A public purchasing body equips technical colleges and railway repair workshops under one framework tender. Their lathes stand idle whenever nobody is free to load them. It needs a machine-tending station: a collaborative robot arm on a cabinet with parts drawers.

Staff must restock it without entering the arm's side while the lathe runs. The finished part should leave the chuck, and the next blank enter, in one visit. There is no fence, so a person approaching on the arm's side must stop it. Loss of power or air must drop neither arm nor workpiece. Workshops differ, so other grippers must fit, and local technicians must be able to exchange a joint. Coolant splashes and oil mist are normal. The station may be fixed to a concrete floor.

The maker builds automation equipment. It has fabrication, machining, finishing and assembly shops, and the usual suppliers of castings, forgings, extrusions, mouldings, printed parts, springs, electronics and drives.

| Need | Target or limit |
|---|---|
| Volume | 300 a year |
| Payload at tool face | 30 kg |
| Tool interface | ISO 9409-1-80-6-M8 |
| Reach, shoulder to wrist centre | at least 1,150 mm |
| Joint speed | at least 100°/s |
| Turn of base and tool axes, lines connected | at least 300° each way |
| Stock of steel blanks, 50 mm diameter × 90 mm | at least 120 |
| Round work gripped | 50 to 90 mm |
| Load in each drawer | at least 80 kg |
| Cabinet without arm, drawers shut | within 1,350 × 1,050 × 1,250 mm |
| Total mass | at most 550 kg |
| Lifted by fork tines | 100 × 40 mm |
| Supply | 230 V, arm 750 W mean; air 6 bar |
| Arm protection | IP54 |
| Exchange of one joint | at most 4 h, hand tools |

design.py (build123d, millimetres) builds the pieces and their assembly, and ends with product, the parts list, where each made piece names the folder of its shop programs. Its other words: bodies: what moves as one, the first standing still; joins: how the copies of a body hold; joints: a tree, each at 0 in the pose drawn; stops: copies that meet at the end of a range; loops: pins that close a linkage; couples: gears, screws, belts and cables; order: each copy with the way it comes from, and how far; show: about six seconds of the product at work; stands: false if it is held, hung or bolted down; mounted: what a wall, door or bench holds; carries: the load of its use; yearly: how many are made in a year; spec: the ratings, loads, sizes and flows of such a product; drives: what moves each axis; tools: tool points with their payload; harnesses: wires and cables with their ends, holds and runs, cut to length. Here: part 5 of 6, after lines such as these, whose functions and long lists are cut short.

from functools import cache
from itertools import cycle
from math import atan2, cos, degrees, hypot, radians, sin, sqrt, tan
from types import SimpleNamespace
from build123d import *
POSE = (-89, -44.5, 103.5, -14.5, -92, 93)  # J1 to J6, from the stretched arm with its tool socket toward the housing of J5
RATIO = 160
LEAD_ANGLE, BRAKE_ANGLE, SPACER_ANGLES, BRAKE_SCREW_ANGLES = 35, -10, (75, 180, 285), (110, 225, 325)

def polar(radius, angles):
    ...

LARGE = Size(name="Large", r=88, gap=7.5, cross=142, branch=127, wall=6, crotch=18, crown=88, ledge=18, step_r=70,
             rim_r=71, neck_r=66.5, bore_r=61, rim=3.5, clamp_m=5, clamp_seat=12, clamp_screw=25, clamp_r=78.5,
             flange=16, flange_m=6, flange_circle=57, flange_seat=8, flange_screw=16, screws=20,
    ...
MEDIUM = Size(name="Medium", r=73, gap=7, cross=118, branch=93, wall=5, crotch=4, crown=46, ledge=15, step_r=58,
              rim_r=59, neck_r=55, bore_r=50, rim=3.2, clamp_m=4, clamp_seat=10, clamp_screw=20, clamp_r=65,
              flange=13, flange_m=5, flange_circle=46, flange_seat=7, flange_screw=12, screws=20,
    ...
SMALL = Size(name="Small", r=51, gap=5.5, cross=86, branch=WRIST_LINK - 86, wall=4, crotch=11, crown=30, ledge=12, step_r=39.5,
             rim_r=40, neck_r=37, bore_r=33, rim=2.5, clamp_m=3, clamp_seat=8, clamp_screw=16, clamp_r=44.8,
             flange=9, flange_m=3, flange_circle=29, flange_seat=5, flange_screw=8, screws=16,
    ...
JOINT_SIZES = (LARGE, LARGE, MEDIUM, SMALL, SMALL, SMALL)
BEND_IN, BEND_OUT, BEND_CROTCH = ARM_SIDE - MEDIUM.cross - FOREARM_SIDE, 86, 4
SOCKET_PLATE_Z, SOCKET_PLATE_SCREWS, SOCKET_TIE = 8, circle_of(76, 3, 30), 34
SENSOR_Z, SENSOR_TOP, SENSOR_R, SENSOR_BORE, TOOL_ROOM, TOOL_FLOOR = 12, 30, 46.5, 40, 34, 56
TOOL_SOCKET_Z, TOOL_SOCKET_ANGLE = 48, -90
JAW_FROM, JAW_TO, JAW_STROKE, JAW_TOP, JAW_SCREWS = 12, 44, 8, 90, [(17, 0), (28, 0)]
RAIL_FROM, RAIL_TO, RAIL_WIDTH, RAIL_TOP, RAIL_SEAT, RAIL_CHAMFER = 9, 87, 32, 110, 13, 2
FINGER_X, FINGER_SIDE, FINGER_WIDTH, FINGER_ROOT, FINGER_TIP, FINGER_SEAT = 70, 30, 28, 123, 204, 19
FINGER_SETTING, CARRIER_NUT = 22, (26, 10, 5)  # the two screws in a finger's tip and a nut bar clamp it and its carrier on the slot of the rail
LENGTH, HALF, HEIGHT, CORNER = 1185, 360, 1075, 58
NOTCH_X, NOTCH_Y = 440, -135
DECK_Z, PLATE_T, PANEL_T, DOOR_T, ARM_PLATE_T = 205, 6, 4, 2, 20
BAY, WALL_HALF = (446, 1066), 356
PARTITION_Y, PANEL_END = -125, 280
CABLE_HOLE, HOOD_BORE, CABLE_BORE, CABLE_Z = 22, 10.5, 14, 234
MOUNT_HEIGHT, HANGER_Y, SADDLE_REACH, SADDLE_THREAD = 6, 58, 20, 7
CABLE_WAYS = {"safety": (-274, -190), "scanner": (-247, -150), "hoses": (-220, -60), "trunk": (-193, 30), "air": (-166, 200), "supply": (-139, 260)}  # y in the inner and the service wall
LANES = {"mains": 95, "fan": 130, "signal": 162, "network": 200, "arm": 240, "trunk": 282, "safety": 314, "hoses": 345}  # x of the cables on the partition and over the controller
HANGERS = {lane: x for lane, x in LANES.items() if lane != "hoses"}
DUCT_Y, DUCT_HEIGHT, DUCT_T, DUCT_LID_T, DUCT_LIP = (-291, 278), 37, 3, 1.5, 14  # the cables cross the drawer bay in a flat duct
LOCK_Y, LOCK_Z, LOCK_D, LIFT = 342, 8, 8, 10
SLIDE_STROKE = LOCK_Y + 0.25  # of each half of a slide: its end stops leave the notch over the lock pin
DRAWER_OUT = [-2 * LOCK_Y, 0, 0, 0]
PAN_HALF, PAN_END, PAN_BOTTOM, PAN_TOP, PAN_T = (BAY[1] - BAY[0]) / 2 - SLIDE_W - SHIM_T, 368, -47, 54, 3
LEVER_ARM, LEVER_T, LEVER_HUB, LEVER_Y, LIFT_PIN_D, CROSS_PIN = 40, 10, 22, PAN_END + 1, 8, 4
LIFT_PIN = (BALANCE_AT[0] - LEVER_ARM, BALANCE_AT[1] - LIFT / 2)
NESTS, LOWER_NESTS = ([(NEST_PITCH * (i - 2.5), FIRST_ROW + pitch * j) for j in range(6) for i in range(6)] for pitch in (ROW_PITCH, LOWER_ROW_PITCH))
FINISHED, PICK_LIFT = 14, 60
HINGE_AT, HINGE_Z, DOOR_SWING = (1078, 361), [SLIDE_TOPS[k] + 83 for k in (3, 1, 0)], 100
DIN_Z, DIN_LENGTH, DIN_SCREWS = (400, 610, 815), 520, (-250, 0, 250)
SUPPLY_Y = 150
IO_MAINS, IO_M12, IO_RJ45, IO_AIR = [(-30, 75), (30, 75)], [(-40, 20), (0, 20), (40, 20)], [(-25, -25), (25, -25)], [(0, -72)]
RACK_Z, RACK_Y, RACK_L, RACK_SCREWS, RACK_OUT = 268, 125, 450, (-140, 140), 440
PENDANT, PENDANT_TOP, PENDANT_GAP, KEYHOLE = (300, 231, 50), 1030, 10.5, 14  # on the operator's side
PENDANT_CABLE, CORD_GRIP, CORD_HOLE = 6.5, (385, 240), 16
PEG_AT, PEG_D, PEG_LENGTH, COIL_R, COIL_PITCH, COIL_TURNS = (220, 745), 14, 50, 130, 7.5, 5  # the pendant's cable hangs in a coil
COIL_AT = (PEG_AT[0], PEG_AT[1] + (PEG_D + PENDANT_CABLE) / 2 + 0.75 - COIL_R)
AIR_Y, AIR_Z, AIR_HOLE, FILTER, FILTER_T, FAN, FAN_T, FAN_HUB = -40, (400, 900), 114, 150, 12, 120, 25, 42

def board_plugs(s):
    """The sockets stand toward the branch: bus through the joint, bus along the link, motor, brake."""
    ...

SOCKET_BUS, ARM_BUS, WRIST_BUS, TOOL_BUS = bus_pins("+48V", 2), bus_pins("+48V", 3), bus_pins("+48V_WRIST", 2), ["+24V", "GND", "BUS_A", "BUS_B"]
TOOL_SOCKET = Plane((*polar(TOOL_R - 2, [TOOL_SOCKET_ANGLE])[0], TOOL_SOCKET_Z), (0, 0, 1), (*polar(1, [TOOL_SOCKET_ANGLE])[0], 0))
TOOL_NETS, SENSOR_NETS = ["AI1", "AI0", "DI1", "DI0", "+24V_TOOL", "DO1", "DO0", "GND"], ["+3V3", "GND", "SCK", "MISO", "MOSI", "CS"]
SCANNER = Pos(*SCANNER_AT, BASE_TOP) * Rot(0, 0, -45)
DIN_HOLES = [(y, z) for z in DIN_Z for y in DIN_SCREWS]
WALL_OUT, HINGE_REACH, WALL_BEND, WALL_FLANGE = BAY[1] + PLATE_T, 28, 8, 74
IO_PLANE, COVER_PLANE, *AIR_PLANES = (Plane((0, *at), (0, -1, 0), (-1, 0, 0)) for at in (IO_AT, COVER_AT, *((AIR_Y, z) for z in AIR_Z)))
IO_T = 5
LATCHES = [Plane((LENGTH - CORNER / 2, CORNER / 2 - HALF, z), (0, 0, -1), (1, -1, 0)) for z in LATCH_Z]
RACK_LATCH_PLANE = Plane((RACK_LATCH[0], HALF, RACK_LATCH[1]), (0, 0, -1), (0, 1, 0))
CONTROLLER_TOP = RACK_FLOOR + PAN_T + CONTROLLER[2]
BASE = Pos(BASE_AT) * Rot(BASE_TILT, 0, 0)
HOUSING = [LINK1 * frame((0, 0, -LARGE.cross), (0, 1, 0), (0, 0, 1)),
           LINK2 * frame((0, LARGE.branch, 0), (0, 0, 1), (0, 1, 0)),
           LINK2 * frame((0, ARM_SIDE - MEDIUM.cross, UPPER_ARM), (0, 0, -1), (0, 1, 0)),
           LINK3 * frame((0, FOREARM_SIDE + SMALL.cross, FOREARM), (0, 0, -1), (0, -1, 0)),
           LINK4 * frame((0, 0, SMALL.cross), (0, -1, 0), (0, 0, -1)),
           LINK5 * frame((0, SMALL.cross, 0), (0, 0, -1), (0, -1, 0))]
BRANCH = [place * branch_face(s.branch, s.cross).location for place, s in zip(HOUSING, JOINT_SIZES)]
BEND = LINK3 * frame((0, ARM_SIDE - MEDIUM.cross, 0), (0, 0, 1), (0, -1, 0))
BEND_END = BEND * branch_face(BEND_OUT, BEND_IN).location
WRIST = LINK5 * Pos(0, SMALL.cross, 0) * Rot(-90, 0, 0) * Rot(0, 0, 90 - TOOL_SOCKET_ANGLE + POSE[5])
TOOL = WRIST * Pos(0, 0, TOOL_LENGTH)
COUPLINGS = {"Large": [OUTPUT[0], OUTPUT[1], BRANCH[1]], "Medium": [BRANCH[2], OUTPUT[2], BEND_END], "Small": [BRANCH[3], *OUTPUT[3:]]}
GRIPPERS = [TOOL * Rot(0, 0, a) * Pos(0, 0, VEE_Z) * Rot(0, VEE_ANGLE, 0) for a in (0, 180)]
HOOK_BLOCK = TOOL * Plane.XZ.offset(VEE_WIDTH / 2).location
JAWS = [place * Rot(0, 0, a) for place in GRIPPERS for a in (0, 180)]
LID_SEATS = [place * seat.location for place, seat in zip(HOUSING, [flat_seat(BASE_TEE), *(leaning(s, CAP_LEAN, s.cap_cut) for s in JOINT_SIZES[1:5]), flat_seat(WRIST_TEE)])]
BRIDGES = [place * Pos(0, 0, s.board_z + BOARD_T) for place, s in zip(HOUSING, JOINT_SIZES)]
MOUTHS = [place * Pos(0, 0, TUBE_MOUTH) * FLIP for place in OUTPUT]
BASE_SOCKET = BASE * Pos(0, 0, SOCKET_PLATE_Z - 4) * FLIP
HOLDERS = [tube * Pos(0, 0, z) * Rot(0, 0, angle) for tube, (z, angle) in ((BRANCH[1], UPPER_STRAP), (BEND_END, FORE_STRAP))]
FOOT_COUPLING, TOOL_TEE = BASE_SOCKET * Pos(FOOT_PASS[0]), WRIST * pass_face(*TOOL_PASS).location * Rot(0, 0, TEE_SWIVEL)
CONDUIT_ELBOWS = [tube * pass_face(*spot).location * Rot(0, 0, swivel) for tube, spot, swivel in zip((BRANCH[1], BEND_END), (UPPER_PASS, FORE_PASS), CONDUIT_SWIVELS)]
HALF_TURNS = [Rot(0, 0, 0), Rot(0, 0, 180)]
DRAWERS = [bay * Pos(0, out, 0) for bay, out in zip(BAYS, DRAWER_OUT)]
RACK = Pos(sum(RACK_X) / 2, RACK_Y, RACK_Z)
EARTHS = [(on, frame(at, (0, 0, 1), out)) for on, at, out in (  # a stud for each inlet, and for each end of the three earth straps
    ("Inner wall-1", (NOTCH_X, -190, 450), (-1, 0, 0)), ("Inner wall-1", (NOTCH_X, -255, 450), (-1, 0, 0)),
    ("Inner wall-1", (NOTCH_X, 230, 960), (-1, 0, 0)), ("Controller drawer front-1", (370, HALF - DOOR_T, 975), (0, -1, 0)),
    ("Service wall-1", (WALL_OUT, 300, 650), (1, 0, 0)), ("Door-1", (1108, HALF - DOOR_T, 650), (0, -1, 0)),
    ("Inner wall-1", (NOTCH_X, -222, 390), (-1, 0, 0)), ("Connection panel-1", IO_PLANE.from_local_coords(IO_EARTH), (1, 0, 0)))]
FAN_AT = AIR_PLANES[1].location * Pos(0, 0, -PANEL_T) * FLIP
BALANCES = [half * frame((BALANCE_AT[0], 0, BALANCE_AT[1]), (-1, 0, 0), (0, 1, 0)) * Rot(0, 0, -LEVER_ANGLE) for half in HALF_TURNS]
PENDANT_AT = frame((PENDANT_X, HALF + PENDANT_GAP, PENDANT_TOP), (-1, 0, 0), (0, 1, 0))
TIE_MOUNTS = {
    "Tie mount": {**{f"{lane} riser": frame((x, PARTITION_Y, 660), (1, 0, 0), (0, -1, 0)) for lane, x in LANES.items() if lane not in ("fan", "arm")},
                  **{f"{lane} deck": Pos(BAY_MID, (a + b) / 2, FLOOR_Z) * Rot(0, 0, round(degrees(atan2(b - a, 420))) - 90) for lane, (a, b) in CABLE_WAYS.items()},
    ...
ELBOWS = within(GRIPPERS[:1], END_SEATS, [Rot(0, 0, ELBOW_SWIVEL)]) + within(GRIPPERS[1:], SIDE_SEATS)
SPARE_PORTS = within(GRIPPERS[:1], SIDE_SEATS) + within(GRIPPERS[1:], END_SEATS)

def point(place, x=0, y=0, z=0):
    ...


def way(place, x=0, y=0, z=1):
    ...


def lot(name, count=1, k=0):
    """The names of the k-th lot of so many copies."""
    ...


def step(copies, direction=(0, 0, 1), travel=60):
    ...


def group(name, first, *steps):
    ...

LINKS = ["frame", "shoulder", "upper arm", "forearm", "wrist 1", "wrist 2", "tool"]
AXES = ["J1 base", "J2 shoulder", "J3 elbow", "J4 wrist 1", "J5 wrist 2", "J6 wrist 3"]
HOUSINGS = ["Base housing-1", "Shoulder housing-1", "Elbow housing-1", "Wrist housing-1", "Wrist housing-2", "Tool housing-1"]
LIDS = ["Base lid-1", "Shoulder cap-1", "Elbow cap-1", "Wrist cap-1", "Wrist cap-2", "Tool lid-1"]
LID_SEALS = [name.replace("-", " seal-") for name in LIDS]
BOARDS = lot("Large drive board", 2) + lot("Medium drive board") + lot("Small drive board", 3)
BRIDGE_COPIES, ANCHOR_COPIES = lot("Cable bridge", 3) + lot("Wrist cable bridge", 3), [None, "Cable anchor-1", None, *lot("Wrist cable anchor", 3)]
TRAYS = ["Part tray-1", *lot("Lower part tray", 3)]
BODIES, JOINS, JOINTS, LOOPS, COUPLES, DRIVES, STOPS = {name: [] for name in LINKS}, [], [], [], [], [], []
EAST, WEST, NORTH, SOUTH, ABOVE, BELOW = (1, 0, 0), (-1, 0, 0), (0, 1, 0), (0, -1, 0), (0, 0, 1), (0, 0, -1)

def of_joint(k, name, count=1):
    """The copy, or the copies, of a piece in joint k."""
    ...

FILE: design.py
def joint_module(k):
    """Enters joint k in the product, and gives the steps that build it aside."""
    s, place, part = JOINT_SIZES[k], HOUSING[k], lambda *a: of_joint(k, *a)
    fixed, output, rotor = (LINKS[k + 1], LINKS[k], f"J{k + 1} rotor") if k < 2 else (LINKS[k], LINKS[k + 1], f"J{k + 1} rotor")
    inner, outer, rear, front = part("bearing inner ring", 2), part("bearing outer ring", 2), way(place), way(place, z=-1)
    BODIES[output] += [*map(part, ("output flange", "cable tube", "toothed ring", "output encoder ring", "tube bearing inner ring", "wave washer")), outer[0], *part("flange screw", s.screws)]
    BODIES[fixed] += [*map(part, ("outer ring", "crossed rollers", "lip seal", "flexspline", "motor carrier", "stator", "windings", "brake", "gear seal", "seal plate", "shaft seal", "cartridge pin")),
                      outer[1], HOUSINGS[k], LIDS[k], LID_SEALS[k], BOARDS[k], *part("gear screw", s.screws), *part("cartridge screw", 2), *part("brake screw", 3), *part("board spacer", 3), part("board screw"),
                      BRIDGE_COPIES[k], *lot("Bridge screw", 2, k)]
    BODIES[rotor] = [*map(part, ("rotor shaft", "rotor", "wave generator", "brake hub", "brake disc", "motor encoder ring", "tube bearing outer ring")), *inner]
    JOINS.extend([part(a), part(b), how] for a, b, how in (
        ("cable tube", "output flange", "press"), ("output encoder ring", "cable tube", "glue"), ("rotor", "rotor shaft", "glue"), ("stator", "motor carrier", "glue"),
        ("motor encoder ring", "rotor shaft", "glue"), ("wave generator", "rotor shaft", "press"), ("brake hub", "rotor shaft", "press"), ("tube bearing outer ring", "rotor shaft", "press"),
        ("seal plate", "motor carrier", "glue"), ("shaft seal", "seal plate", "press"), ("cartridge pin", "motor carrier", "press")))
    JOINS.extend([*([ring, part("rotor shaft"), "press"] for ring in inner), [LIDS[k], HOUSINGS[k], "snap"]])
    axis = rear if k < 3 else front
    JOINTS.append({"name": AXES[k], "type": "hinge", "on": LINKS[k], "moves": LINKS[k + 1], "at": point(place), "axis": axis, "range": [-360 - POSE[k], 360 - POSE[k]]})
    JOINTS.append({"name": rotor, "type": "hinge", "on": fixed, "moves": rotor, "at": point(place), "axis": axis})
    COUPLES.append({"follows": rotor, "drive": AXES[k], "ratio": (RATIO + 1) * (-1 if k < 2 else 1), "between": [part("wave generator"), part("flexspline" if k < 2 else "toothed ring")], "unit": True})
    DRIVES.append({"joint": AXES[k], "by": [part("stator"), part("rotor")], "rated": s.rated, "peak": s.peak, "speed": s.speed, "brake": True})
    post, spreader, anchor = [], [], []
    if s is LARGE:  # post and spreader go on with heat paste
        pad, cover = f"Gap pad-{k + 1}", f"Heat spreader-{k + 1}"
        BODIES[fixed] += [f"Heat post-{k + 1}", pad, cover, *lot("Post screw", 2, k), *lot("Spreader screw", 2, k)]
        JOINS.append([pad, cover, "glue"])
        post = [step(f"Heat post-{k + 1}", rear), step(lot("Post screw", 2, k), rear)]
        spreader = [group(f"spreader {k + 1}", cover, step(pad, front)), step(f"@spreader {k + 1}", rear), step(lot("Spreader screw", 2, k), rear)]
    if ANCHOR_COPIES[k]:
        BODIES[output].append(ANCHOR_COPIES[k])
        JOINS.append([ANCHOR_COPIES[k], part("cable tube"), "glue"])
        anchor = [step(ANCHOR_COPIES[k], front)]
    # The motor is built first: a sleeve backs the rear bearing's inner ring while the shaft is pressed in, and the shaft's rear end stands on the anvil
    # while wave generator and front bearing are pressed on. Then it is eased into the greased gear.
    motor = group(f"motor {k + 1}", part("motor carrier"), step(part("cartridge pin"), rear), step(map(part, ("stator", "windings")), front), step([inner[1], outer[1]], rear),
                  group(f"rotor {k + 1}", part("rotor shaft"), step(part("rotor"), rear, 90), step(map(part, ("tube bearing inner ring", "tube bearing outer ring")), rear)),
                  step(f"@rotor {k + 1}", front, 120), step(part("brake hub"), rear), step(map(part, ("brake", "brake disc")), rear), step(part("brake screw", 3), rear),
                  group(f"seal {k + 1}", part("seal plate"), step(part("shaft seal"), front)), step(f"@seal {k + 1}", front), step(part("wave generator"), front), step([inner[0], outer[0]], front))
    return group(f"joint {k + 1}", part("output flange"), step(part("cable tube"), front, 170), step(part("wave washer"), rear, 150),
                 step(map(part, ("toothed ring", "outer ring", "crossed rollers", "lip seal", "flexspline")), rear, 150), step(part("flange screw", s.screws), front, 40),
                 motor, step(f"@motor {k + 1}", rear, 150), step(part("cartridge screw", 2), rear), step(part("motor encoder ring"), rear), step(part("output encoder ring"), rear),
                 step(part("board spacer", 3), rear), *post, step(BOARDS[k], rear), step(part("board screw"), rear), step(BRIDGE_COPIES[k], rear), step(lot("Bridge screw", 2, k), rear), *spreader, *anchor,
                 group(f"housing {k + 1}", HOUSINGS[k], step(part("gear seal"), front)), step(f"@housing {k + 1}", rear, 200), step(part("gear screw", s.screws), front, 80))


def coupling(s, n, link):
    """Enters the n-th coupling of a size on that link, and gives the steps that close it."""
    place, halves, screws, rubber = COUPLINGS[s.name][n], lot(f"{s.name} clamp half", 2, n), lot(f"{s.name} clamp screw", 2, n), lot(f"{s.name} band", 1, n)
    BODIES[link] += halves + screws + rubber
    return [*(step(name, way(place, 0, side, 0), 40 if s is LARGE else 120) for pair in (halves, screws) for name, side in zip(pair, (1, -1))), {"put": rubber, "in_place": "opened"}]


def stick(piece, on, direction, *words):
    """Enters the tie mounts with one of the words in their names as stuck to a copy, and gives the step for them."""
    names = [f"{piece}-{n + 1}" for n, name in enumerate(TIE_MOUNTS[piece]) if not words or set(words) & set(name.split())]
    JOINS.extend([name, on, "glue"] for name in names)
    return step(names, direction, 350 if not words else 30)


def both_sides(name, count, k=0, travel=30, outward=True):
    """Steps for the screws of a drawer's two sides."""
    return [step(lot(name, count, 2 * k + side), EAST if (side == 0) == outward else WEST, travel) for side in (0, 1)]


def drawer(k):
    """Enters drawer k in the product, and gives the steps that build and fit it."""
    beams, pan, lift, out = [f"{side} slide {k + 1}" for side in ("right", "left")], f"drawer {k + 1}", f"latch {k + 1}", DRAWER_OUT[k] / 2
    bars, fronts, handles = (lot(name, 2, k) for name in ("Latch bar", "Drawer front", "Handle"))
    BODIES.update({name: [beam] for name, beam in zip(beams, lot("Slide beam", 2, k))})
    balances, pins = [f"{side} balance {k + 1}" for side in ("right", "left")], [lot("Lift pin", 2, 2 * k + side) for side in (0, 1)]
    BODIES[pan] = [name for piece, count in (("Drawer pan", 1), ("Drawer rail", 2), ("Drawer rail screw", 6), ("Guide screw", 6), ("Guide washer", 6), ("Guide nut", 6),
                                             ("Tray washer", 4), ("Tray screw", 4), ("Tray nut", 4)) for name in lot(piece, count, k)] + [TRAYS[k]]
    BODIES[lift] = bars + fronts + handles + [name for piece, count in (("Lift pin", 4), ("Front nut", 8), ("Front screw", 8), ("Handle screw", 4), ("Target screw", 2), ("Target nut", 2)) for name in lot(piece, count, k)]
    shafts, levers, cross_pins = lot("Balance shaft", 2, k), lot("Balance lever", 4, k), lot("Lever pin", 4, k)
    JOINS.extend([name, f"Drawer pan-{k + 1}", "press"] for name in lot("Tray nut", 4, k))
    JOINS.extend([pin, other, "press"] for n, pin in enumerate(cross_pins) for other in (shafts[n // 2], levers[n]))
    travel = {"type": "slide", "at": point(DRAWERS[k]), "axis": NORTH, "range": [-SLIDE_STROKE - out, SLIDE_STROKE - out], "after": {lift: LIFT}}
    JOINTS.extend([*({"name": name, "on": "frame", "moves": name, **travel} for name in beams), {"name": pan, "on": beams[0], "moves": pan, **travel},
                   {"name": lift, "type": "slide", "on": pan, "moves": lift, "at": point(DRAWERS[k]), "axis": ABOVE, "range": [0, LIFT], "holds_by": "hand"}])
    for side, (balance, half) in enumerate(zip(balances, HALF_TURNS)):
        BODIES[balance] = [shafts[side], *lot("Balance lever", 2, 2 * k + side), *lot("Lever pin", 2, 2 * k + side)]
        JOINS.extend([*([pin, fronts[side], "weld"] for pin in pins[side]), *([name, fronts[side], "press"] for name in lot("Front nut", 4, 2 * k + side))])
        JOINTS.append({"name": balance, "type": "hinge", "on": pan, "moves": balance, "at": point(DRAWERS[k] * BALANCES[side]), "axis": NORTH})
        LOOPS.append({"between": [balance, lift], "type": "slot", "at": point(DRAWERS[k] * half, LIFT_PIN[0], LEVER_Y + 6, LIFT_PIN[1]), "axis": NORTH, "along": way(BALANCES[side], 1, 0, 0)})
    STOPS.extend({"joint": lift, "at": at, "between": [bars[0], lot("Guide screw", 6, k)[1]]} for at in (0, LIFT))
    STOPS.extend({"joint": joint, "at": at, "between": [f"Slide beam-{2 * k + n}", f"{rail} rail-{2 * k + n}"]}
                 for joint, rail, n in ((beams[0], "Cabinet", 1), (beams[1], "Cabinet", 2), (pan, "Drawer", 1)) for at in travel["range"])
    in_pedestal, *in_room = lot("Cabinet rail screw", 3, 2 * k + 1)[::-1]
    return [*(step([f"{name}-{2 * k + side}" for name in ("Cabinet rail", "Slide beam", "Drawer rail")], SOUTH, 760) for side in (1, 2)), step(lot("Slide shim", 2, k), SOUTH, 760),
            step(lot("Cabinet rail screw", 3, 2 * k), EAST), step(in_pedestal, WEST, NOTCH_X + 40), step(in_room, WEST),
            group(pan, f"Drawer pan-{k + 1}", step(lot("Tray nut", 4, k), BELOW), step(TRAYS[k], ABOVE, 120), step(lot("Tray washer", 4, k)), step(lot("Tray screw", 4, k)),
                  step(bars[0], EAST), step(bars[1], WEST), *both_sides("Guide washer", 3, k), *both_sides("Guide screw", 3, k), *both_sides("Guide nut", 3, k, outward=False),
                  step(lot("Target nut", 2, k), EAST), step(lot("Target screw", 2, k), EAST),
                  step(shafts, NORTH, 780), step(levers[::3], NORTH), step(levers[1:3], SOUTH), *(step(lot("Lever pin", 2, 2 * k + side), way(BALANCES[side], 0, 1, 0)) for side in (0, 1)),
                  *(part for side, outward, inward in ((0, NORTH, SOUTH), (1, SOUTH, NORTH)) for n in [2 * k + side] for part in (
                      group(f"front {n + 1}", fronts[side], step(pins[side], inward), *both_sides("Front nut", 2, n, outward=bool(side)), step(handles[side], outward), step(lot("Handle screw", 2, n), inward)),
                      step(f"@front {n + 1}", outward))),
                  *both_sides("Front screw", 4, k)),
            {"put": [f"@{pan}"], "path": [[0, 0, LIFT], [0, -860, 0]]}, *both_sides("Drawer rail screw", 3, k, 50, outward=False)]


# ---- Cabinet
# Four floor anchors hold it, as full drawers and the stretched arm would tip it: they are set through a jig, the cabinet is lowered over them and levelled, and two nuts on each grip the base plate.
JOINS += [[a, b, "weld"] for a, others in {  # MIG
    "Base plate-1": ["Robot side skirt-1", "Operator side skirt-1", *lot("Fork wall", 4)], "Plinth cover-1": ["Robot side skirt-1", "Operator side skirt-1", *lot("Riser", 2)],
    "Deck-1": [*lot("Riser", 2), *lot("Duct side", 2), "Inner wall-1", "Service wall-1", "Pedestal panel-1", "Partition-1"], "Inner wall-1": ["Pedestal panel-1", "Partition-1", "Arm plate-1"],
    "Pedestal panel-1": ["Partition-1", "Arm plate-1"], "Service wall-1": lot("Door keeper", 2), "Door-1": [*lot("Door rib", 2), "Recess plate-1"],
    "Controller tray-1": ["Controller drawer front-1", "Controller drawer back-1"], "Controller drawer front-1": [*lot("Pendant pin", 2), "Cable peg-1"]}.items() for b in others]
PINS, BLOCKS = ([[name for k in range(4) for name in lot(piece, 2, 2 * k + side)] for side in (0, 1)] for piece in ("Lock pin", "Lock block"))
WORK = lot("Blank", len(NESTS) - FINISHED) + lot("Bored part", FINISHED)
JOINS += [join for side, wall in enumerate(("Service wall-1", "Inner wall-1")) for pin, holder in zip(PINS[side], BLOCKS[side]) for join in ([holder, wall, "weld"], [pin, holder, "press"], [pin, wall, "press"])]
JOINS += [[pin, "Arm plate-1", "press"] for pin in lot("Foot pin", 2)]
JOINS += [[name, "Drawer pan-1", "rests"] for name in WORK[1:]] + [["Door liner-1", "Door-1", "glue"]]
JOINS += [[stud, on, "weld"] for stud, (on, _) in zip(lot("Earth stud", len(EARTHS)), EARTHS)] + [["Pendant-1", pin, "rests"] for pin in lot("Pendant pin", 2)] + [["Cord grip-1", "Controller drawer front-1", "snap"]]
JOINS += [["Power supply-1", "DIN rail-3", "snap"], ["Signal hub-1", "DIN rail-2", "snap"], ["Valve block-1", "DIN rail-1", "snap"], ["Air unit-1", "DIN rail-1", "snap"]]
PENDANT_MOUNTS, COIL_MOUNT = (stick("Tie mount", "Controller drawer front-1", side, word) for side, word in ((SOUTH, "pendant"), (NORTH, "coil")))
BODIES |= {"door": ["Door-1", "Recess plate-1", "Door liner-1", "Earth stud-6", "Earth nut-6", *lot("Hinge wing", 3), *lot("Wing screw", 6), *(name for piece in ("Door rib", "Latch case", "Latch screw") for name in lot(piece, 2))],
           "lower door latch": ["Latch tongue-1"], "upper door latch": ["Latch tongue-2"], "right controller slide": ["Controller slide beam-1"], "left controller slide": ["Controller slide beam-2"],
           "controller drawer": ["Controller drawer front-1", "Controller tray-1", "Controller drawer back-1", "Controller-1", "Lever latch case-1", "Latch screw-3", *lot("Pendant pin", 2),
                                 "Earth stud-4", "Earth nut-4", "Pendant-1", "Stop button-1", "Cord grip-1", "Cable peg-1", *lot("Controller standoff", 4), *PENDANT_MOUNTS["put"], *COIL_MOUNT["put"],
                                 *lot("Controller drawer rail", 2), *lot("Controller tray screw", 4), *lot("Controller screw", 4)], "controller latch": ["Latch lever-1"], "fan": ["Fan rotor-1"]}
JOINTS += [{"name": "door", "type": "hinge", "on": "frame", "moves": "door", "at": [*HINGE_AT, HINGE_Z[0]], "axis": ABOVE, "range": [0, DOOR_SWING], "after": {"lower door latch": 90, "upper door latch": 90}},
           *({"name": name, "type": "slide", "on": on, "moves": name, "at": point(RACK), "axis": NORTH, "range": [0, RACK_OUT / 2], "after": {"controller latch": 90, **first}}
             for name, on, first in (("right controller slide", "frame", {}), ("left controller slide", "frame", {"right controller slide": RACK_OUT / 2}), ("controller drawer", "right controller slide", {}))),
           *({"name": name, "type": "hinge", "on": on, "moves": name, "at": point(plane.location), "axis": way(plane.location), "range": [0, 90], "holds_by": [case, *BODIES[name]]}
             for case, name, on, plane in (("Latch case-1", "lower door latch", "door", LATCHES[0]), ("Latch case-2", "upper door latch", "door", LATCHES[1]),
                                           ("Lever latch case-1", "controller latch", "controller drawer", RACK_LATCH_PLANE))),
           {"name": "fan", "type": "hinge", "on": "frame", "moves": "fan", "at": point(FAN_AT), "axis": way(FAN_AT)}]
STOPS.append({"joint": "door", "at": DOOR_SWING, "between": ["Door-1", "Hinge leaf-1"]})
ORDER = [
    {"put": ["Base plate-1"]}, step(lot("Fork wall", 4)), step("Robot side skirt-1", ABOVE, 120), step("Operator side skirt-1", ABOVE, 120), step("Plinth cover-1"), step("Riser-1"), step("Riser-2", ABOVE, 100),
    step("Deck-1"), step(lot("Duct side", 2)), step("Inner wall-1"), step("Service wall-1"), step(BLOCKS[0], WEST), step(BLOCKS[1], EAST), step(lot("Door keeper", 2), EAST), step("Partition-1", SOUTH, 260),
    step([*lot("Earth stud", 3), "Earth stud-7"], WEST), step("Earth stud-5", EAST),

    step("Pedestal panel-1", (-1, -1, 0), 100), step("Arm plate-1", way(BASE), 150),
    stick("Tie mount", "Deck-1", ABOVE, "deck"), stick("Tie mount", "Service wall-1", EAST, "wall", "front", "back"),
    {"put": stick("Tie mount", "Partition-1", SOUTH, "riser")["put"], "path": [[0, -20, 0], [0, 0, 150], [0, 600, 0]]}, step([*lot("Earth nut", 2), "Earth nut-7"], WEST, NOTCH_X + 40),
    step("Earth nut-3", WEST), step("Earth nut-5", EAST), step(lot("Wall grommet", 2 * len(CABLE_WAYS)), EAST),
    step(["Fan-1", "Fan rotor-1"], EAST), step(lot("Fan screw", 4), EAST), step(lot("Air filter", 2), WEST), step(lot("Filter screw", 8), WEST),
    step(PINS[0], EAST), step(PINS[1], EAST), step(lot("Foot pin", 2), way(BASE)), step(lot("Levelling nut", 4), ABOVE, 80),
    *({"put": lot("Levelling screw", 4)[side::2], "path": [[0, 0, 65], [0, y, 0]]} for side, y in enumerate((-100, 100))),
    step("Scanner seat-1", ABOVE, 100), {"put": ["Scanner-1", "Scanner display-1", "Scanner optics-1", "Scanner lid-1"], "path": [[0, 0, 60], [150, -150, 0]]}, step(lot("Scanner screw", 2), BELOW, 45),
    step(lot("Drawer sensor", 8), EAST, 25), step(lot("Sensor nut", 8), EAST, 35), step(lot("Sensor nut", 8, 1), WEST),
    *(part for k in (3, 2, 1, 0) for part in drawer(k)),
    step(lot("DIN rail", 3), EAST), step(lot("DIN rail screw", len(DIN_HOLES)), EAST), step(["Power supply-1", "Signal hub-1", "Valve block-1", "Air unit-1"], EAST),
    *(step([f"Controller {name}-{side}" for name in ("cabinet rail", "slide beam", "drawer rail")], NORTH, 480) for side in (1, 2)), *both_sides("Controller rail screw", 2),
    group("controller drawer", "Controller tray-1", step("Controller drawer front-1", NORTH), step("Controller drawer back-1", SOUTH), step([*lot("Pendant pin", 2), "Cable peg-1"], NORTH), step("Earth stud-4", SOUTH),
          step(["Lever latch case-1", "Latch lever-1"], SOUTH), step("Latch screw-3", NORTH), step("Earth nut-4", SOUTH), step("Cord grip-1", NORTH), PENDANT_MOUNTS, COIL_MOUNT),
    step("@controller drawer", NORTH, 500), *({"put": lot("Controller tray screw", 2, side), "path": [[x, 0, 0], [0, 0, 860]]} for side, x in enumerate((-80, 80))),
    group("controller", "Controller-1", step(lot("Controller standoff", 4), NORTH)), {"put": ["@controller"], "path": [[0, -1, 0], [0, 0, 860]]}, step(lot("Controller screw", 4), NORTH),
    group("top", "Top plate-1", step("Grommet hood-1"), step(lot("Hood screw", 2), BELOW), step(lot("Hood grommet", 4), SOUTH), step("Controller drawer keeper-1", BELOW), step("Keeper screw-1", BELOW),
          step(lot("Cable saddle", len(HANGERS)), BELOW), step(lot("Saddle screw", len(HANGERS)), BELOW)),
    step("@top"), {"put": lot("Top screw", 3), "path": [[0, 0, -30], [150, 0, 0]]},
    {"put": lot("Top screw", 5)[3:], "path": [[0, 0, -30], [0, 420, 0], [0, 0, 100]], "aside": {name: [0, RACK_OUT, 0] for name in BODIES["controller drawer"] + ["Latch lever-1"]}},
    group("door", "Door-1", step(lot("Door rib", 2), WEST, 120), step("Recess plate-1", WEST), step("Earth stud-6", SOUTH), step("Earth nut-6", SOUTH), step("Door liner-1", BELOW, 820),
          *(step([f"Latch case-{n}", f"Latch tongue-{n}"], (-1, 1, 0)) for n in (1, 2)), step(lot("Latch screw", 2), (1, -1, 0))),
    *(step([f"Hinge leaf-{n}", f"Hinge wing-{n}"], EAST) for n in (1, 2, 3)), step(lot("Leaf screw", 6), EAST), {"put": ["@door"], "path": [[0, 0, -20], [150, 0, 0]]}, step(lot("Wing screw", 6), NORTH),
    *({"put": lot(piece, 4)[side::2], "path": [[0, 0, 35], [0, y, 0]]} for piece in ("Anchor washer", "Anchor nut") for side, y in enumerate((-100, 100))),
    step(lot("Floor anchor", 4), BELOW, 80), step(lot("Anchor washer", 4, 1), BELOW), step(lot("Anchor nut", 4, 1), BELOW),
]
BODIES["drawer 1"] += WORK[1:]
BODIES["next blank"] = WORK[:1]
JOINTS.append({"name": "next blank", "type": "slide", "on": "drawer 1", "moves": "next blank", "at": point(DRAWERS[0], *NESTS[FINISHED], PAN_BOTTOM + PAN_T), "axis": ABOVE, "range": [0, PICK_LIFT], "loose": True})

# ---- Arm, from the foot outward
# Screws of arm, grippers and drawers go in with thread locker, the gear screws with sealant under the head. The lids give access to the plugs;
# a joint is changed whole, with its board, at its two clamp rings.
ORDER += [
    group("foot", "Foot-1", step("Socket plate-1", way(BASE, z=-1)), step(lot("Socket plate screw", 3), way(BASE, z=-1)), step(["Base socket-1", "Hose coupling-1"], way(BASE, z=-1))),
    step("@foot", way(BASE)), step(lot("Foot bolt", 6), way(BASE), 120),
    joint_module(0), step("@joint 1", way(HOUSING[0])), *coupling(LARGE, 0, "frame"),
    joint_module(1), step("@joint 2", way(HOUSING[1])), *coupling(LARGE, 1, "shoulder"),
    group("upper tube", "Upper arm tube-1", stick("Upper arm tie mount", "Upper arm tube-1", way(BRANCH[1], z=-1))), step("@upper tube", way(BRANCH[1])), *coupling(LARGE, 2, "upper arm"),
    step("Conduit elbow-1", way(CONDUIT_ELBOWS[0])),
    joint_module(2), step("@joint 3", way(BRANCH[1])), *coupling(MEDIUM, 0, "upper arm"),
    step("Elbow bend-1", way(BEND)), *coupling(MEDIUM, 1, "forearm"),
    group("fore tube", "Forearm tube-1", stick("Forearm tie mount", "Forearm tube-1", way(BEND_END, z=-1))), step("@fore tube", way(BEND_END)), *coupling(MEDIUM, 2, "forearm"),
    step("Conduit elbow-2", way(CONDUIT_ELBOWS[1])),
    joint_module(3), step("@joint 4", way(BEND_END)), *coupling(SMALL, 0, "forearm"),
    joint_module(4), step("@joint 5", way(HOUSING[3], z=-1)), *coupling(SMALL, 1, "wrist 1"),
    joint_module(5), step("@joint 6", way(HOUSING[4], z=-1)), *coupling(SMALL, 2, "wrist 2"),
    group("tool flange", "Tool flange-1", step("Tool socket-1", way(WRIST * TOOL_SOCKET.location)),
          *(step(names, way(WRIST, z=-1)) for names in (lot("Tool board spacer", 2), "Tool board-1", lot("Tool board screw", 2), "Force sensor-1", lot("Sensor rim screw", 6), "Tool coupling-1", lot("Sensor hub screw", 6)))),
    step("@tool flange", way(WRIST)), *coupling(SMALL, 3, "tool"), step("Hose tee-1", way(TOOL_TEE)),
    # Each O-ring is wiped with silicone grease, and goes in on its lid
    *(move for k, seat in enumerate(LID_SEATS) for move in (group(f"lid {k + 1}", LIDS[k], step(LID_SEALS[k], way(seat, z=-1), 30)), step(f"@lid {k + 1}", way(seat), 30))),
    group("adapter", "Vee adapter-1", step("Tool pin-1", way(TOOL, z=-1))), step("@adapter", way(TOOL)), step(lot("Adapter bolt", 4), way(TOOL), 100),
]
BODIES["upper arm"] += ["Upper arm tube-1", "Upper arm strap-1", "Upper arm clip-1", "Conduit elbow-1", *lot("Upper arm tie mount", 2)]
BODIES["forearm"] += ["Elbow bend-1", "Forearm tube-1", "Forearm strap-1", "Forearm clip-1", "Conduit elbow-2", *lot("Forearm tie mount", 2)]
BODIES["tool"] += [name for piece, count in (("Tool flange", 1), ("Tool socket", 1), ("Tool pin", 1), ("Hose tee", 1), ("Tool board spacer", 2), ("Tool board", 1), ("Tool board screw", 2), ("Force sensor", 1),
                                             ("Sensor rim screw", 6), ("Tool coupling", 1), ("Sensor hub screw", 6), ("Vee adapter", 1), ("Adapter bolt", 4), ("Hook block", 1),
                                             ("Hook block screw", 2), ("Gripper", 2), ("Gripper cover", 2), ("Gripper screw", 4), ("Elbow fitting", 4), ("Port plug", 4)) for name in lot(piece, count)]
JOINS += [["Tool pin-1", "Vee adapter-1", "press"], ["Upper arm strap-1", "Upper arm tube-1", "tie"], ["Forearm strap-1", "Forearm tube-1", "tie"]]  # the straps close by hook and loop
for k, place in enumerate(GRIPPERS):
    ORDER += [step([f"Gripper-{k + 1}", f"Gripper cover-{k + 1}", *lot("Gripper jaw", 2, k)], way(place)), step(lot("Gripper screw", 2, k), way(place)), step(lot("Port plug", 2, k), way(SPARE_PORTS[2 * k]), 10),
              step(lot("Elbow fitting", 2, k), way(ELBOWS[2 * k]), 10)]
for k, place in enumerate(JAWS):
    jaw, finger, rail = f"jaw {k + 1}", f"finger {k + 1}", f"Jaw rail-{k + 1}"
    BODIES[jaw] = [f"Gripper jaw-{k + 1}", rail, *lot("Jaw rail screw", 2, k)]
    BODIES[finger] = [name for piece, count in (("Finger carrier", 1), ("Carrier nut", 1), ("Finger", 1), ("Finger screw", 2)) for name in lot(piece, count, k)]
    JOINTS.append({"name": jaw, "type": "slide", "on": "tool", "moves": jaw, "at": point(place, (JAW_FROM + JAW_TO) / 2, 0, JAW_TOP), "axis": way(place, -1, 0, 0), "range": [0, JAW_STROKE]})
    JOINTS.append({"name": finger, "type": "slide", "on": jaw, "moves": finger, "at": point(place, FINGER_X, 0, RAIL_TOP), "axis": way(place, -1, 0, 0), "range": [0, FINGER_SETTING],
                   "holds_by": [f"Finger carrier-{k + 1}", rail]})
    STOPS.extend({"joint": finger, "at": at, "between": [screw, rail]} for at, screw in zip((FINGER_SETTING, 0), lot("Finger screw", 2, k)))
    ORDER += [group(f"rail {k + 1}", rail, step(f"Carrier nut-{k + 1}", way(place, z=-1)), *(step(lot(piece, count, k), way(place), 120) for piece, count in (("Finger carrier", 1), ("Finger", 1), ("Finger screw", 2)))),
              step(f"@rail {k + 1}", way(place), 80), step(lot("Jaw rail screw", 2, k), way(place), 130)]
    DRIVES.append({"joint": jaw, "by": [f"Gripper-{k // 2 + 1}", f"Gripper jaw-{k + 1}"], "rated": 275, "peak": 275, "speed": 200})
ORDER += [step("Hook block-1", way(HOOK_BLOCK)), step(lot("Hook block screw", 2), way(HOOK_BLOCK, z=-1)),
          {"put": ["Upper arm strap-1", "Forearm strap-1"], "in_place": "wound"}, *(step(f"{limb} clip-1", way(place, 1, 0, 0)) for limb, place in zip(("Upper arm", "Forearm"), HOLDERS)), step(WORK, ABOVE, 100),
          {"put": ["Pendant-1", "Stop button-1"], "path": [[0, 0, KEYHOLE], [0, 60, 0]]}]
# The duct and the pedestal stay open until their cables are laid and tied
ORDER += [{"put": ["Duct lid-1"], "path": [[0, 0, DUCT_LIP + 0.5], [0, 700, 0]]}, step(lot("Duct screw", 2), SOUTH), step(lot("Duct screw", 2, 1), NORTH),
          group("panel", "Connection panel-1", step("Earth stud-8", EAST), step("Earth nut-8", EAST),
                step([*lot("Mains inlet", 2), *lot("Machine socket", 2), "Stop socket-1", *lot("Network socket", 2), "Air inlet-1"], WEST)),
          step("@panel", WEST), step(lot("Panel screw", 4), WEST), step("Service cover-1", WEST), step(lot("Cover screw", 4), WEST)]

# 230 V, 10 A: first inlet -> controller (fuse and switch inside); second inlet -> duct -> 24 V supply. Each inlet has its fuse, and its plug is the disconnector.
#   Each inlet earths the frame at a stud of its own, and straps earth the connection panel, the door and the controller drawer.
# Three rails and a twisted RS-485 pair run controller -> arm cable -> base socket -> drive boards J1 to J6 in a chain:
#   48 V, 22 A (45 A for 2 s) for the motors. The elbow's board has a fuse of 10 A for the thinner wires to the wrists.
#     Each drive board feeds its motor through a fuse (plug J3, three half bridges, two contacts a phase, 34.5, 21 or 8.2 A without end).
#   Safe 24 V, 2.2 A, fused at 3 A, for the gate drivers and the brakes (plug J4, two switches in series, each with a processor of its own). The motors cannot feed it.
#   24 V, 1.2 A, fused at 2 A and always on, for processors and encoder readers. It alone goes on to the tool board: 0.6 A for the tool socket, 3.3 V for the force sensor.
#   The pendant's stop button and the outside stop (stop socket), two channels each, cut the 48 V and the safe 24 V in the controller: the torque is off and the brakes fall.
#   The scanner's two OSSD outputs go in a screened cable of their own to the two channels of the controller's safeguard input, which also feeds it (24 V, 0.2 A).
#     Their test pulses find a short between them or to 24 V. Either one stops the arm under power; if the two processors of a joint then see it move, or disagree, the rails are cut.
# 24 V, 2.5 A: supply -> signal hub -> eight drawer sensors and the pressure switch, which stops the arm. The four valve coils take theirs from the controller, by the trunk, and the fan by its own lead.
# Air, 6 bar: inlet -> air unit with its non-return valve -> valves -> foot -> J1, J2 -> conduit -> J4 to J6 -> tool flange -> grippers, whose check valves keep the grip if the air fails.
HARNESSES = []
FREE_LENGTHS = {
    "Foot bus": [26, 226, 65], "Shoulder bus": [135, 212, 65], "Upper arm bus": [220, 270, 210], "Forearm bus": [70, 380, 260, 150],
    "Wrist 1 bus": [44, 121, 72], "Wrist 2 bus": [44, 121, 72], "Tool bus": [44, 121, 46],
    "Motor 1": [115], "Brake 1": [60], "Motor 2": [115], "Brake 2": [60], "Motor 3": [115], "Brake 3": [65], "Motor 4": [90], "Brake 4": [60], "Motor 5": [90],
    "Brake 5": [60], "Motor 6": [90], "Brake 6": [60], "Frame earth": [535], "Service earth": [520], "Arm cable": [435, 490], "Pressure switch": [165],
    "Tool socket": [34], "Force sensor": [28], "Controller mains": [250, 495, 510],
    "Machine signals": [330, 495, 525, 345, 365], "Network": [390, 495, 535], "Hub trunk": [705, 850, 495, 515], "Scanner network": [790, 725], "Scanner safety": [560, 845, 495, 515], "Fan": [235, 520],
    "Service mains": [935, 775, 235], "Hub supply": [165], "Scanner": [270, 255], "Valves": [90], "Sensors upper front": [130, 190, 140, 165],
    "Sensors lower front": [110, 125, 135, 180], "Sensors upper back": [130, 190, 140, 165], "Sensors lower back": [110, 125, 135, 180], "Air supply": [845, 615],
    "Valve air": [135], "Valve hoses": [85, 80, 80, 85, 425, 830, 425], "Shoulder hoses": [835], "Conduit": [103, 1070, 755], "Wrist hoses": [1180],
    "Gripper hose 1": [108], "Gripper hose 2": [97], "Gripper hose 3": [153], "Gripper hose 4": [170],
    "Drawer earth": [640], "Door earth": [180], "Panel earth": [600], "Pendant": [4280, 535, 235, 270, 170],
}


def harness(name, ends, runs, holds=None, **words):
    """Each run lists its ends, holds and points; its free lengths are filled in from the table."""
    lengths, laid = iter(FREE_LENGTHS.get(name, ())), []
    for run in runs:
        run = run if isinstance(run, dict) else {"via": run}
        laid.append({**run, "via": [item for stop in run["via"][:-1] for item in ([stop, next(lengths, 0)] if isinstance(stop, str) else [list(stop)])] + run["via"][-1:]})
    HARNESSES.append({"name": name, "ends": ends, "holds": holds or {}, "runs": laid, "after": "Pendant-1", **words})


def end(on, by, at, out, **words):
    return {"on": on, "by": by, "at": list(at), "out": list(out), **words}


def ties(d, *names):
    return {name: {"tie": MOUNT_COPIES[name], "at": point(MOUNTS[name], z=MOUNT_HEIGHT + d / 2), "along": way(MOUNTS[name], 0, 1, 0)} for name in names}


def cable(kind, d, start, finish, **words):
    return {"kind": kind, "d": d, "from": start, "to": finish, **words}


def over_plug(k, ref, share=1, more=0):
    """A point of the loop that rises from a plug of the drive board."""
    s = JOINT_SIZES[k]
    x, y = board_plugs(s)[ref]
    return point(HOUSING[k], x * share + more, y * share, s.board_z + (18 if ref == "J4" else 28 if s is SMALL else 39))


def through_joint(k):
    """From the plug to the tie on the bridge, and along the axis to the output."""
    return [over_plug(k, "J1", 0.5), f"bridge {k + 1}", *([f"anchor {k + 1}"] if ANCHOR_COPIES[k] else [point(HOUSING[k], z=z) for z in (100, 0, -12)])]


def through_branch(k):
    return [over_plug(k, "J2", 0.8, 18), point(BRANCH[k], 3, 0, -14)]


MOUNT_COPIES = {name: f"{piece}-{n + 1}" for piece, places in TIE_MOUNTS.items() for n, name in enumerate(places)}
MOUNTS = {name: place for places in TIE_MOUNTS.values() for name, place in places.items()}
axis_tie = lambda copy, place, x, z: {"tie": copy, "at": point(place, x, 0, z), "along": way(place)}
AXIS_TIES = {f"{name} {k + 1}": axis_tie(copy, place, s.bus_x, z) for k in range(6) for s in [LARGE if k < 3 else SMALL]
             for name, copy, place, z in (("bridge", BRIDGE_COPIES[k], BRIDGES[k], s.rear_tie), ("anchor", ANCHOR_COPIES[k], MOUTHS[k], s.front_tie)) if copy}
AXIS_TIES["socket"] = axis_tie("Base socket-1", BASE_SOCKET, 0, -SOCKET_TIE)
TIED_LATER = {"bridge 1": "@joint 1", "fore root": "@fore tube", "fore tip": "@fore tube"}
TOOL_HELIX = [point(HOUSING[5] * Rot(0, 0, angle), 1 - SMALL.bush / 2, 0, z) for angle, z in ((0, 75), (45, 55), (90, 40), (135, 25), (180, 5))]
TOOL_SLACK = point(WRIST * Rot(0, 0, TOOL_SOCKET_ANGLE), 0, 16, 29)  # a bow that lets the flange stand off while the bus is tied
on_board = lambda k, ref, **words: {"board": BOARDS[k], "ref": ref, "keyed": "label", "fitted_in_place": ref in ("J1", "J3"), **words}
# In each joint the bus twists between two ties, which keep the twist from the crimps. Its wires are loose, fine-stranded and PTFE-covered, and the two data wires are twisted into a pair.
# A whole turn each way is 1700 degrees a metre at most in J1 to J3, which AWG16 bears, and 2980 in a wrist, which AWG22 bears. Tending uses a fifth of that, and under half in J6.
# The base socket has two contacts for each power rail and the board three, so the first contact takes two leads, 2.7 mm2 together.
# Each link: its first end, way and last end; the step it follows; the pins at both ends; amps of the motors', the safe and the standing rail
BUS_LINKS = [
    ("Foot bus", end("Base socket-1", "lead", point(BASE, z=SOCKET_PLATE_Z + 4), way(BASE)), ["socket", *through_joint(0)[::-1]], on_board(0, "J1", after="@joint 1"), "Base socket-1",
     SOCKET_BUS, ARM_BUS, (22, 2.2, 1.2)),
    ("Shoulder bus", on_board(0, "J2"), through_branch(0) + through_joint(1)[::-1], on_board(1, "J1"), "@joint 2", ARM_BUS, ARM_BUS, (22, 1.8, 1.1)),
    ("Upper arm bus", on_board(1, "J2"), [*through_branch(1), "upper root", "upper tip", *through_branch(2)[::-1]], on_board(2, "J2", after="@joint 3"), "@upper tube", ARM_BUS, ARM_BUS, (22, 1.3, 1)),
    ("Forearm bus", on_board(2, "J1"), [*through_joint(2), point(BEND, 20, 0, BEND_IN - 20), point(BEND_END), "fore root", "fore tip", *through_branch(3)[::-1]], on_board(3, "J2", after="@joint 4"),
     "Bridge screw-6", WRIST_BUS, WRIST_BUS, (8, 0.9, 0.9)),
    ("Wrist 1 bus", on_board(3, "J1"), through_joint(3) + through_branch(4)[:1], on_board(4, "J2", after="@joint 5"), ANCHOR_COPIES[3], WRIST_BUS, WRIST_BUS, (8, 0.6, 0.9)),
    ("Wrist 2 bus", on_board(4, "J1"), through_joint(4) + through_branch(5)[:1], on_board(5, "J2", after="@joint 6"), ANCHOR_COPIES[4], WRIST_BUS, WRIST_BUS, (8, 0.3, 0.8)),
    ("Tool bus", on_board(5, "J1", after="@tool flange"), [*through_joint(5)[:-1], *TOOL_HELIX, "anchor 6", TOOL_SLACK], {"board": "Tool board-1", "ref": "J1"}, "Tool board-1", WRIST_BUS, TOOL_BUS, (0, 0, 0.7))]
BUS_GAUGES = (16, 16, 16, 20, 22, 22, 24)  # of each link's power wires
for (name, first, via, last, after, first_pins, last_pins, amps), heavy in zip(BUS_LINKS, BUS_GAUGES):
    held, run, light = [stop for stop in via if isinstance(stop, str) and stop in MOUNTS], ["a", *via, "b"], max(heavy, 22)
    runs = [run[:run.index(held[0]) + 1], {"via": run[run.index(held[0]):], "cover": "braid"}] if held else [{"via": run, "cover": "twisted"} if last_pins is TOOL_BUS else run]  # sleeved along the tubes
    ways = {net: list(zip(cycle(a), b)) for net in first_pins for a, b in [([n for n, other in enumerate(pins, 1) if other == net] for pins in (first_pins, last_pins))]}
    nets = [(first_pins[0], heavy, "red", amps[0]), ("+24V_SAFE", light, "yellow", amps[1]), ("+24V", light, "brown", amps[2]), ("GND", heavy, "black", sum(amps)),
            ("BUS_A", 26, "twisted orange", 0.1), ("BUS_B", 26, "twisted white", 0.1)]
    holds = ties(8 if last_pins is ARM_BUS else 6, *held) | {stop: tie for stop, tie in AXIS_TIES.items() if stop in via}
    harness(name, {"a": first, "b": last}, runs, {stop: tie | {"after": TIED_LATER.get(stop, after)} for stop, tie in holds.items()}, after=after,
            wires=[[net, f"a.{a}", f"b.{b}", f"AWG{gauge} PTFE flex {colour}", round(total / len(ways[net]), 1)] for net, gauge, colour, total in nets for a, b in ways[net]])
for k, (s, place) in enumerate(zip(JOINT_SIZES, HOUSING)):
    lead, brake = place * Rot(0, 0, LEAD_ANGLE), place * Rot(0, 0, BRAKE_ANGLE)
    harness(f"Motor {k + 1}", {"m": end(of_joint(k, "windings"), "lead", point(lead, s.lead_r, 0, s.wall_z - 2), way(place)), "b": on_board(k, "J3")},
            [["m", point(lead, s.lead_r, 0, s.brake_z + 3), point(lead, s.board_r + 4, 0, s.board_z), point(lead, s.board_r + 7, 0, s.board_z + 20), over_plug(k, "J3", 1.3), "b"]], after=f"@housing {k + 1}",
            wires=[["UVW"[n % 3], f"m.{n + 1}", f"b.{n + 1}", f"AWG{s.gauge} PTFE {('brown', 'black', 'grey')[n % 3]}", s.amps / 2] for n in range(6)])
    harness(f"Brake {k + 1}", {"m": end(of_joint(k, "brake"), "lead", point(brake, s.brake_r, 0, s.brake_top - 4), way(brake, 1, 0, 0)), "b": on_board(k, "J4")},
            [["m", point(brake, s.board_r + 4, 0, s.board_z), over_plug(k, "J4", 1, 7), "b"]], after=f"@housing {k + 1}",
            wires=[[net, f"m.{n}", f"b.{n}", f"AWG26 silicone {colour}", round(s.brake_watts / 24, 2)] for n, net, colour in ((1, "VB", "red"), (2, "BRAKE", "blue"))])
socket, across = WRIST * TOOL_SOCKET.location, WRIST * Rot(0, 0, TOOL_SOCKET_ANGLE)
for name, first, via, ref, nets in (("Tool socket", end("Tool socket-1", "lead", point(socket, z=-14), way(socket, z=-1)), [point(across, 24, 0, 42), point(across, 17, 0, 34)], "J2", TOOL_NETS),
                                    ("Force sensor", end("Force sensor-1", "lead", point(across, -SENSOR_BORE / 2, 0, 20), way(across, 1, 0, 0)), [], "J3", SENSOR_NETS)):
    harness(name, {"a": first, "b": {"board": "Tool board-1", "ref": ref, "fitted_in_place": ref == "J2"}}, [["a", *via, "b"]], after="Force sensor-1",
            wires=[[net, f"a.{n}", f"b.{n}", f"AWG28 silicone {colour}", 0.6 if ref == "J2" else 0.05] for n, net, colour in zip(range(1, 9), nets, "white brown green yellow grey pink blue red".split())])

PANEL_IN, INLET, SOCKET, PORT = way(IO_PLANE.location, z=-1), (lambda n: point(IO_PLANE.location, *IO_MAINS[n], IO_T - 18)), (lambda spot, depth: point(IO_PLANE.location, *spot, IO_T - depth)), WALL_OUT + 24
on_controller = lambda lane, by: end("Controller-1", by, (LANES[lane], -50, CONTROLLER_TOP), ABOVE, row=NORTH)
on_hub = lambda by, y, side: end("Signal hub-1", by, (PORT, y, DIN_Z[1] + 30 * side), (0, 0, side), row=NORTH, keyed="numbered port")
to_controller = lambda lane: [f"{lane} riser", (LANES[lane], PARTITION_Y + 5, 860), f"{lane} hanger", (LANES[lane], 150, 950), (LANES[lane], -20, 830), "ctl"]
MAINS = [["L", "1", "1", "brown", 4.5], ["N", "2", "2", "blue", 4.5], ["PE", "3", "3", "green-yellow", 0]]


def under_drawers(lane):
    inner, outer = CABLE_WAYS[lane]
    return [(NOTCH_X - 25, inner, CABLE_Z), (BAY[0] + 10, inner, CABLE_Z), f"{lane} deck", (BAY[1] - 10, outer, CABLE_Z), (WALL_OUT + 15, outer, CABLE_Z), (WALL_OUT + 60, outer, CABLE_Z + 60)]


harness("Controller mains", {"in": end("Mains inlet-1", "lead", INLET(0), PANEL_IN), "ctl": on_controller("mains", "C13")}, [["in", *to_controller("mains")]], ties(7, "mains riser", "mains hanger"),
        cables=[cable("3x1.5 flex cable", 7.1, "in", "ctl", cores=MAINS)])
on_stud = lambda n: end(f"Earth stud-{n}", "ring M6", point(EARTHS[n - 1][1], z=1), BELOW, row=way(EARTHS[n - 1][1]))
inlet_earth = lambda n, x, y: end(f"Mains inlet-{n}", "lead", point(IO_PLANE.location * Pos(*IO_MAINS[n - 1]), 10 * x, 10 * y, IO_T - 15), way(IO_PLANE.location, x, y, 0))
for name, first, last, size in (("Frame earth", inlet_earth(1, -1, 0), on_stud(1), "1.5 mm2"), ("Service earth", inlet_earth(2, 0, 1), on_stud(2), "1.5 mm2"),
                                ("Drawer earth", on_stud(3), on_stud(4), "2.5 mm2 flex"), ("Door earth", on_stud(5), on_stud(6), "2.5 mm2 flex"), ("Panel earth", on_stud(7), on_stud(8), "2.5 mm2 flex")):
    harness(name, {"a": first, "b": last}, [["a", "b"]], wires=[["PE", "a.1", "b.1", f"{size} green-yellow"]])


def coil():
    """The pendant's cable on its peg, from the outermost turn inward."""
    angles = range(0, 360 * COIL_TURNS, 15)
    return [(COIL_AT[0] - x, HALF + PEG_LENGTH - COIL_PITCH * (0.6 + angle / 360), COIL_AT[1] - z) for angle, (x, z) in zip(angles, polar(COIL_R, angles))]


# With 4.2 m beyond the last tie, the pendant and its stop button go round the cabinet to the gripper and to the machine.
harness("Pendant", {"pendant": end("Pendant-1", "lead", point(PENDANT_AT, 60, -PENDANT[1], PENDANT[2] / 2), BELOW), "ctl": end("Controller-1", "M12 12", (290, 260, CONTROLLER_TOP), ABOVE, fitted_in_place=True)},
        [["pendant", (148, 400, 765), (115, 405, 725), (93, 407, 670), *coil(), "coil", (107, 369, 561), (230, 375, 390), (330, 410, 285), (372, 420, 250), "grip"],
         ["grip", (380, 315, 255), (372, 310, 300), (362, 345, 370), "pendant low", "pendant high", "ctl"]],
        {"grip": {"by": "Cord grip-1", "at": [CORD_GRIP[0], HALF - DOOR_T, CORD_GRIP[1]], "along": SOUTH}, **ties(PENDANT_CABLE, "coil", "pendant low", "pendant high")},
        cables=[cable("12x0.14 flex cable", PENDANT_CABLE, "pendant", "ctl", amps=0.5)])
harness("Fan", {"fan": end("Fan-1", "lead", point(FAN_AT, 0, -FAN / 2, FAN_T - 2), ABOVE), "ctl": on_controller("fan", "M8 3")}, [["fan", (45, -45, 1020), (105, -30, 1052), *to_controller("fan")[2:]]],
        ties(4, "fan hanger"), cables=[cable("2x0.25 flex cable", 4, "ctl", "fan", cores=[["+24V_FAN", "1", "1", "brown", 0.2], ["GND", "3", "2", "blue", 0.2]])])

harness("Machine signals", {**{f"s{n}": end(on, "lead", SOCKET(spot, 14), PANEL_IN) for n, (on, spot) in enumerate(zip([*lot("Machine socket", 2), "Stop socket-1"], IO_M12))}, "ctl": on_controller("signal", "D-sub 37")},
        [["s0", *to_controller("signal")], ["s1", "signal riser"], ["s2", "signal riser"]], ties(11, "signal riser", "signal hanger"),
        cables=[cable(f"{count}x0.14 flex cable", 5, f"s{n}", "ctl", cores=[[f"{net}{pin}", str(pin), str(8 * n + pin), "grey", 0.1] for pin in range(1, count + 1)])
                for n, (net, count) in enumerate((("CNC_IN", 8), ("CNC_OUT", 8), ("STOP", 12)))])
harness("Network", {"in": end("Network socket-1", "RJ45", SOCKET(IO_RJ45[0], 26), PANEL_IN), "ctl": on_controller("network", "RJ45")}, [["in", *to_controller("network")]],
        ties(6, "network riser", "network hanger"), cables=[cable("Cat6 cable", 5.5, "in", "ctl")])
harness("Arm cable", {"arm": end("Base socket-1", "M23 8", point(BASE, z=SOCKET_PLATE_Z - 15), way(BASE, z=-1)), "ctl": on_controller("arm", "M23 8")},
        [["arm", (190, -140, 860), (LANES["arm"], -50, 950), *to_controller("arm")[2:]]], ties(12, "arm hanger"),
        cables=[cable("8x0.5 screened robot cable with a twisted pair", 11.5, "ctl", "arm", cores=[[net, str(n), str(n), colour, amps] for n, net, (colour, amps) in zip(range(1, 9), SOCKET_BUS, (
            *[("red 2.5 mm2", 11)] * 2, ("yellow", 2.2), ("orange", 0.05), *[("black 2.5 mm2", 12.7)] * 2, ("brown", 1.2), ("white", 0.05)))])])
COLOURS = "white brown green yellow grey pink blue red black violet grey-pink red-blue white-green brown-green white-yellow".split()
cores = lambda nets, amps: [[net, str(n), str(n), colour, amps] for n, (net, colour) in enumerate(zip(nets, COLOURS), 1)]
VALVE_NETS = ["OPEN_1", "CLOSE_1", "GND", "OPEN_2", "CLOSE_2"]
TRUNK_NETS = [*VALVE_NETS, "0V", "PRESSURE", *(f"SHUT_{level}_{name}_{key}" for level in ("upper", "lower") for name in ("front", "back") for key in ("far", "near"))]
harness("Hub trunk", {"hub": on_hub("M12 17", 30, -1), "ctl": on_controller("trunk", "M12 17")}, [["hub", *under_drawers("trunk")[::-1], *to_controller("trunk")]],
        ties(7, "trunk deck", "trunk riser", "trunk hanger"), cables=[cable("17x0.14 flex cable", 6.6, "hub", "ctl", cores=cores(TRUNK_NETS, 0.1))])
harness("Scanner safety", {"scanner": end("Scanner-1", "lead", point(SCANNER, -44, 14, 32), way(SCANNER, -1, 0, 0)), "ctl": on_controller("safety", "M12 5")},
        [["scanner", (1082, -232, 120), (1108, -205, 180), (1112, -192, 220), *under_drawers("safety")[-2::-1], *to_controller("safety")]], ties(5, "safety deck", "safety riser", "safety hanger"),
        cables=[cable("4x0.25 screened flex cable", 4.8, "scanner", "ctl", cores=cores(["+24V_SCANNER", "OSSD_1", "GND", "OSSD_2"], 0.2))])
harness("Scanner network", {"in": end("Network socket-2", "RJ45", SOCKET(IO_RJ45[1], 26), PANEL_IN), "hub": on_hub("RJ45", -75, -1)}, [["in", *under_drawers("scanner"), (PORT + 15, -130, 440), "hub"]],
        ties(6, "scanner deck"), cables=[cable("Cat6 cable", 5.5, "in", "hub")])
harness("Service mains", {"in": end("Mains inlet-2", "lead", INLET(1), PANEL_IN), "psu": end("Power supply-1", "pluggable 5.08 3", (PORT + 30, SUPPLY_Y + 15, DIN_Z[2] - 45), BELOW, row=NORTH)},
        [{"via": ["in", (200, -200, 330), *under_drawers("supply"), "supply wall"], "cover": "conduit 8.5"}, ["supply wall", "psu"]],
        ties(13, "supply deck", "supply wall"), cables=[cable("3x1.5 flex cable", 7.1, "in", "psu", cores=[[*core[:4], 0.4] for core in MAINS])])
harness("Hub supply", {"psu": end("Power supply-1", "pluggable 3.81 2", (PORT + 30, SUPPLY_Y - 15, DIN_Z[2] - 45), BELOW, row=NORTH), "hub": on_hub("pluggable 3.81 2", 40, 1)}, [["psu", "hub"]],
        wires=[["+24V", "psu.1", "hub.1", "0.75 mm2 red", 2.5], ["0V", "psu.2", "hub.2", "0.75 mm2 blue", 2.5]])
harness("Scanner", {"scanner": end("Scanner-1", "lead", point(SCANNER, -44, 0, 32), way(SCANNER, -1, 0, 0)), "hub": on_hub("M12 4", -100, -1)},  # Ethernet, for setting its fields
        [["scanner", (1078, -252, 125), (1083, -240, 210), "scanner wall", "hub"]], ties(5, "scanner wall"), cables=[cable("Cat5 cable", 4.5, "scanner", "hub")])
harness("Valves", {"valves": end("Valve block-1", "M8 5", (WALL_OUT + 18, -60, DIN_Z[0] + 40), ABOVE), "hub": on_hub("M8 5", -30, -1)}, [["valves", "hub"]],
        cables=[cable("5x0.25 cable", 5.2, "hub", "valves", cores=cores(VALVE_NETS, 0.1))])
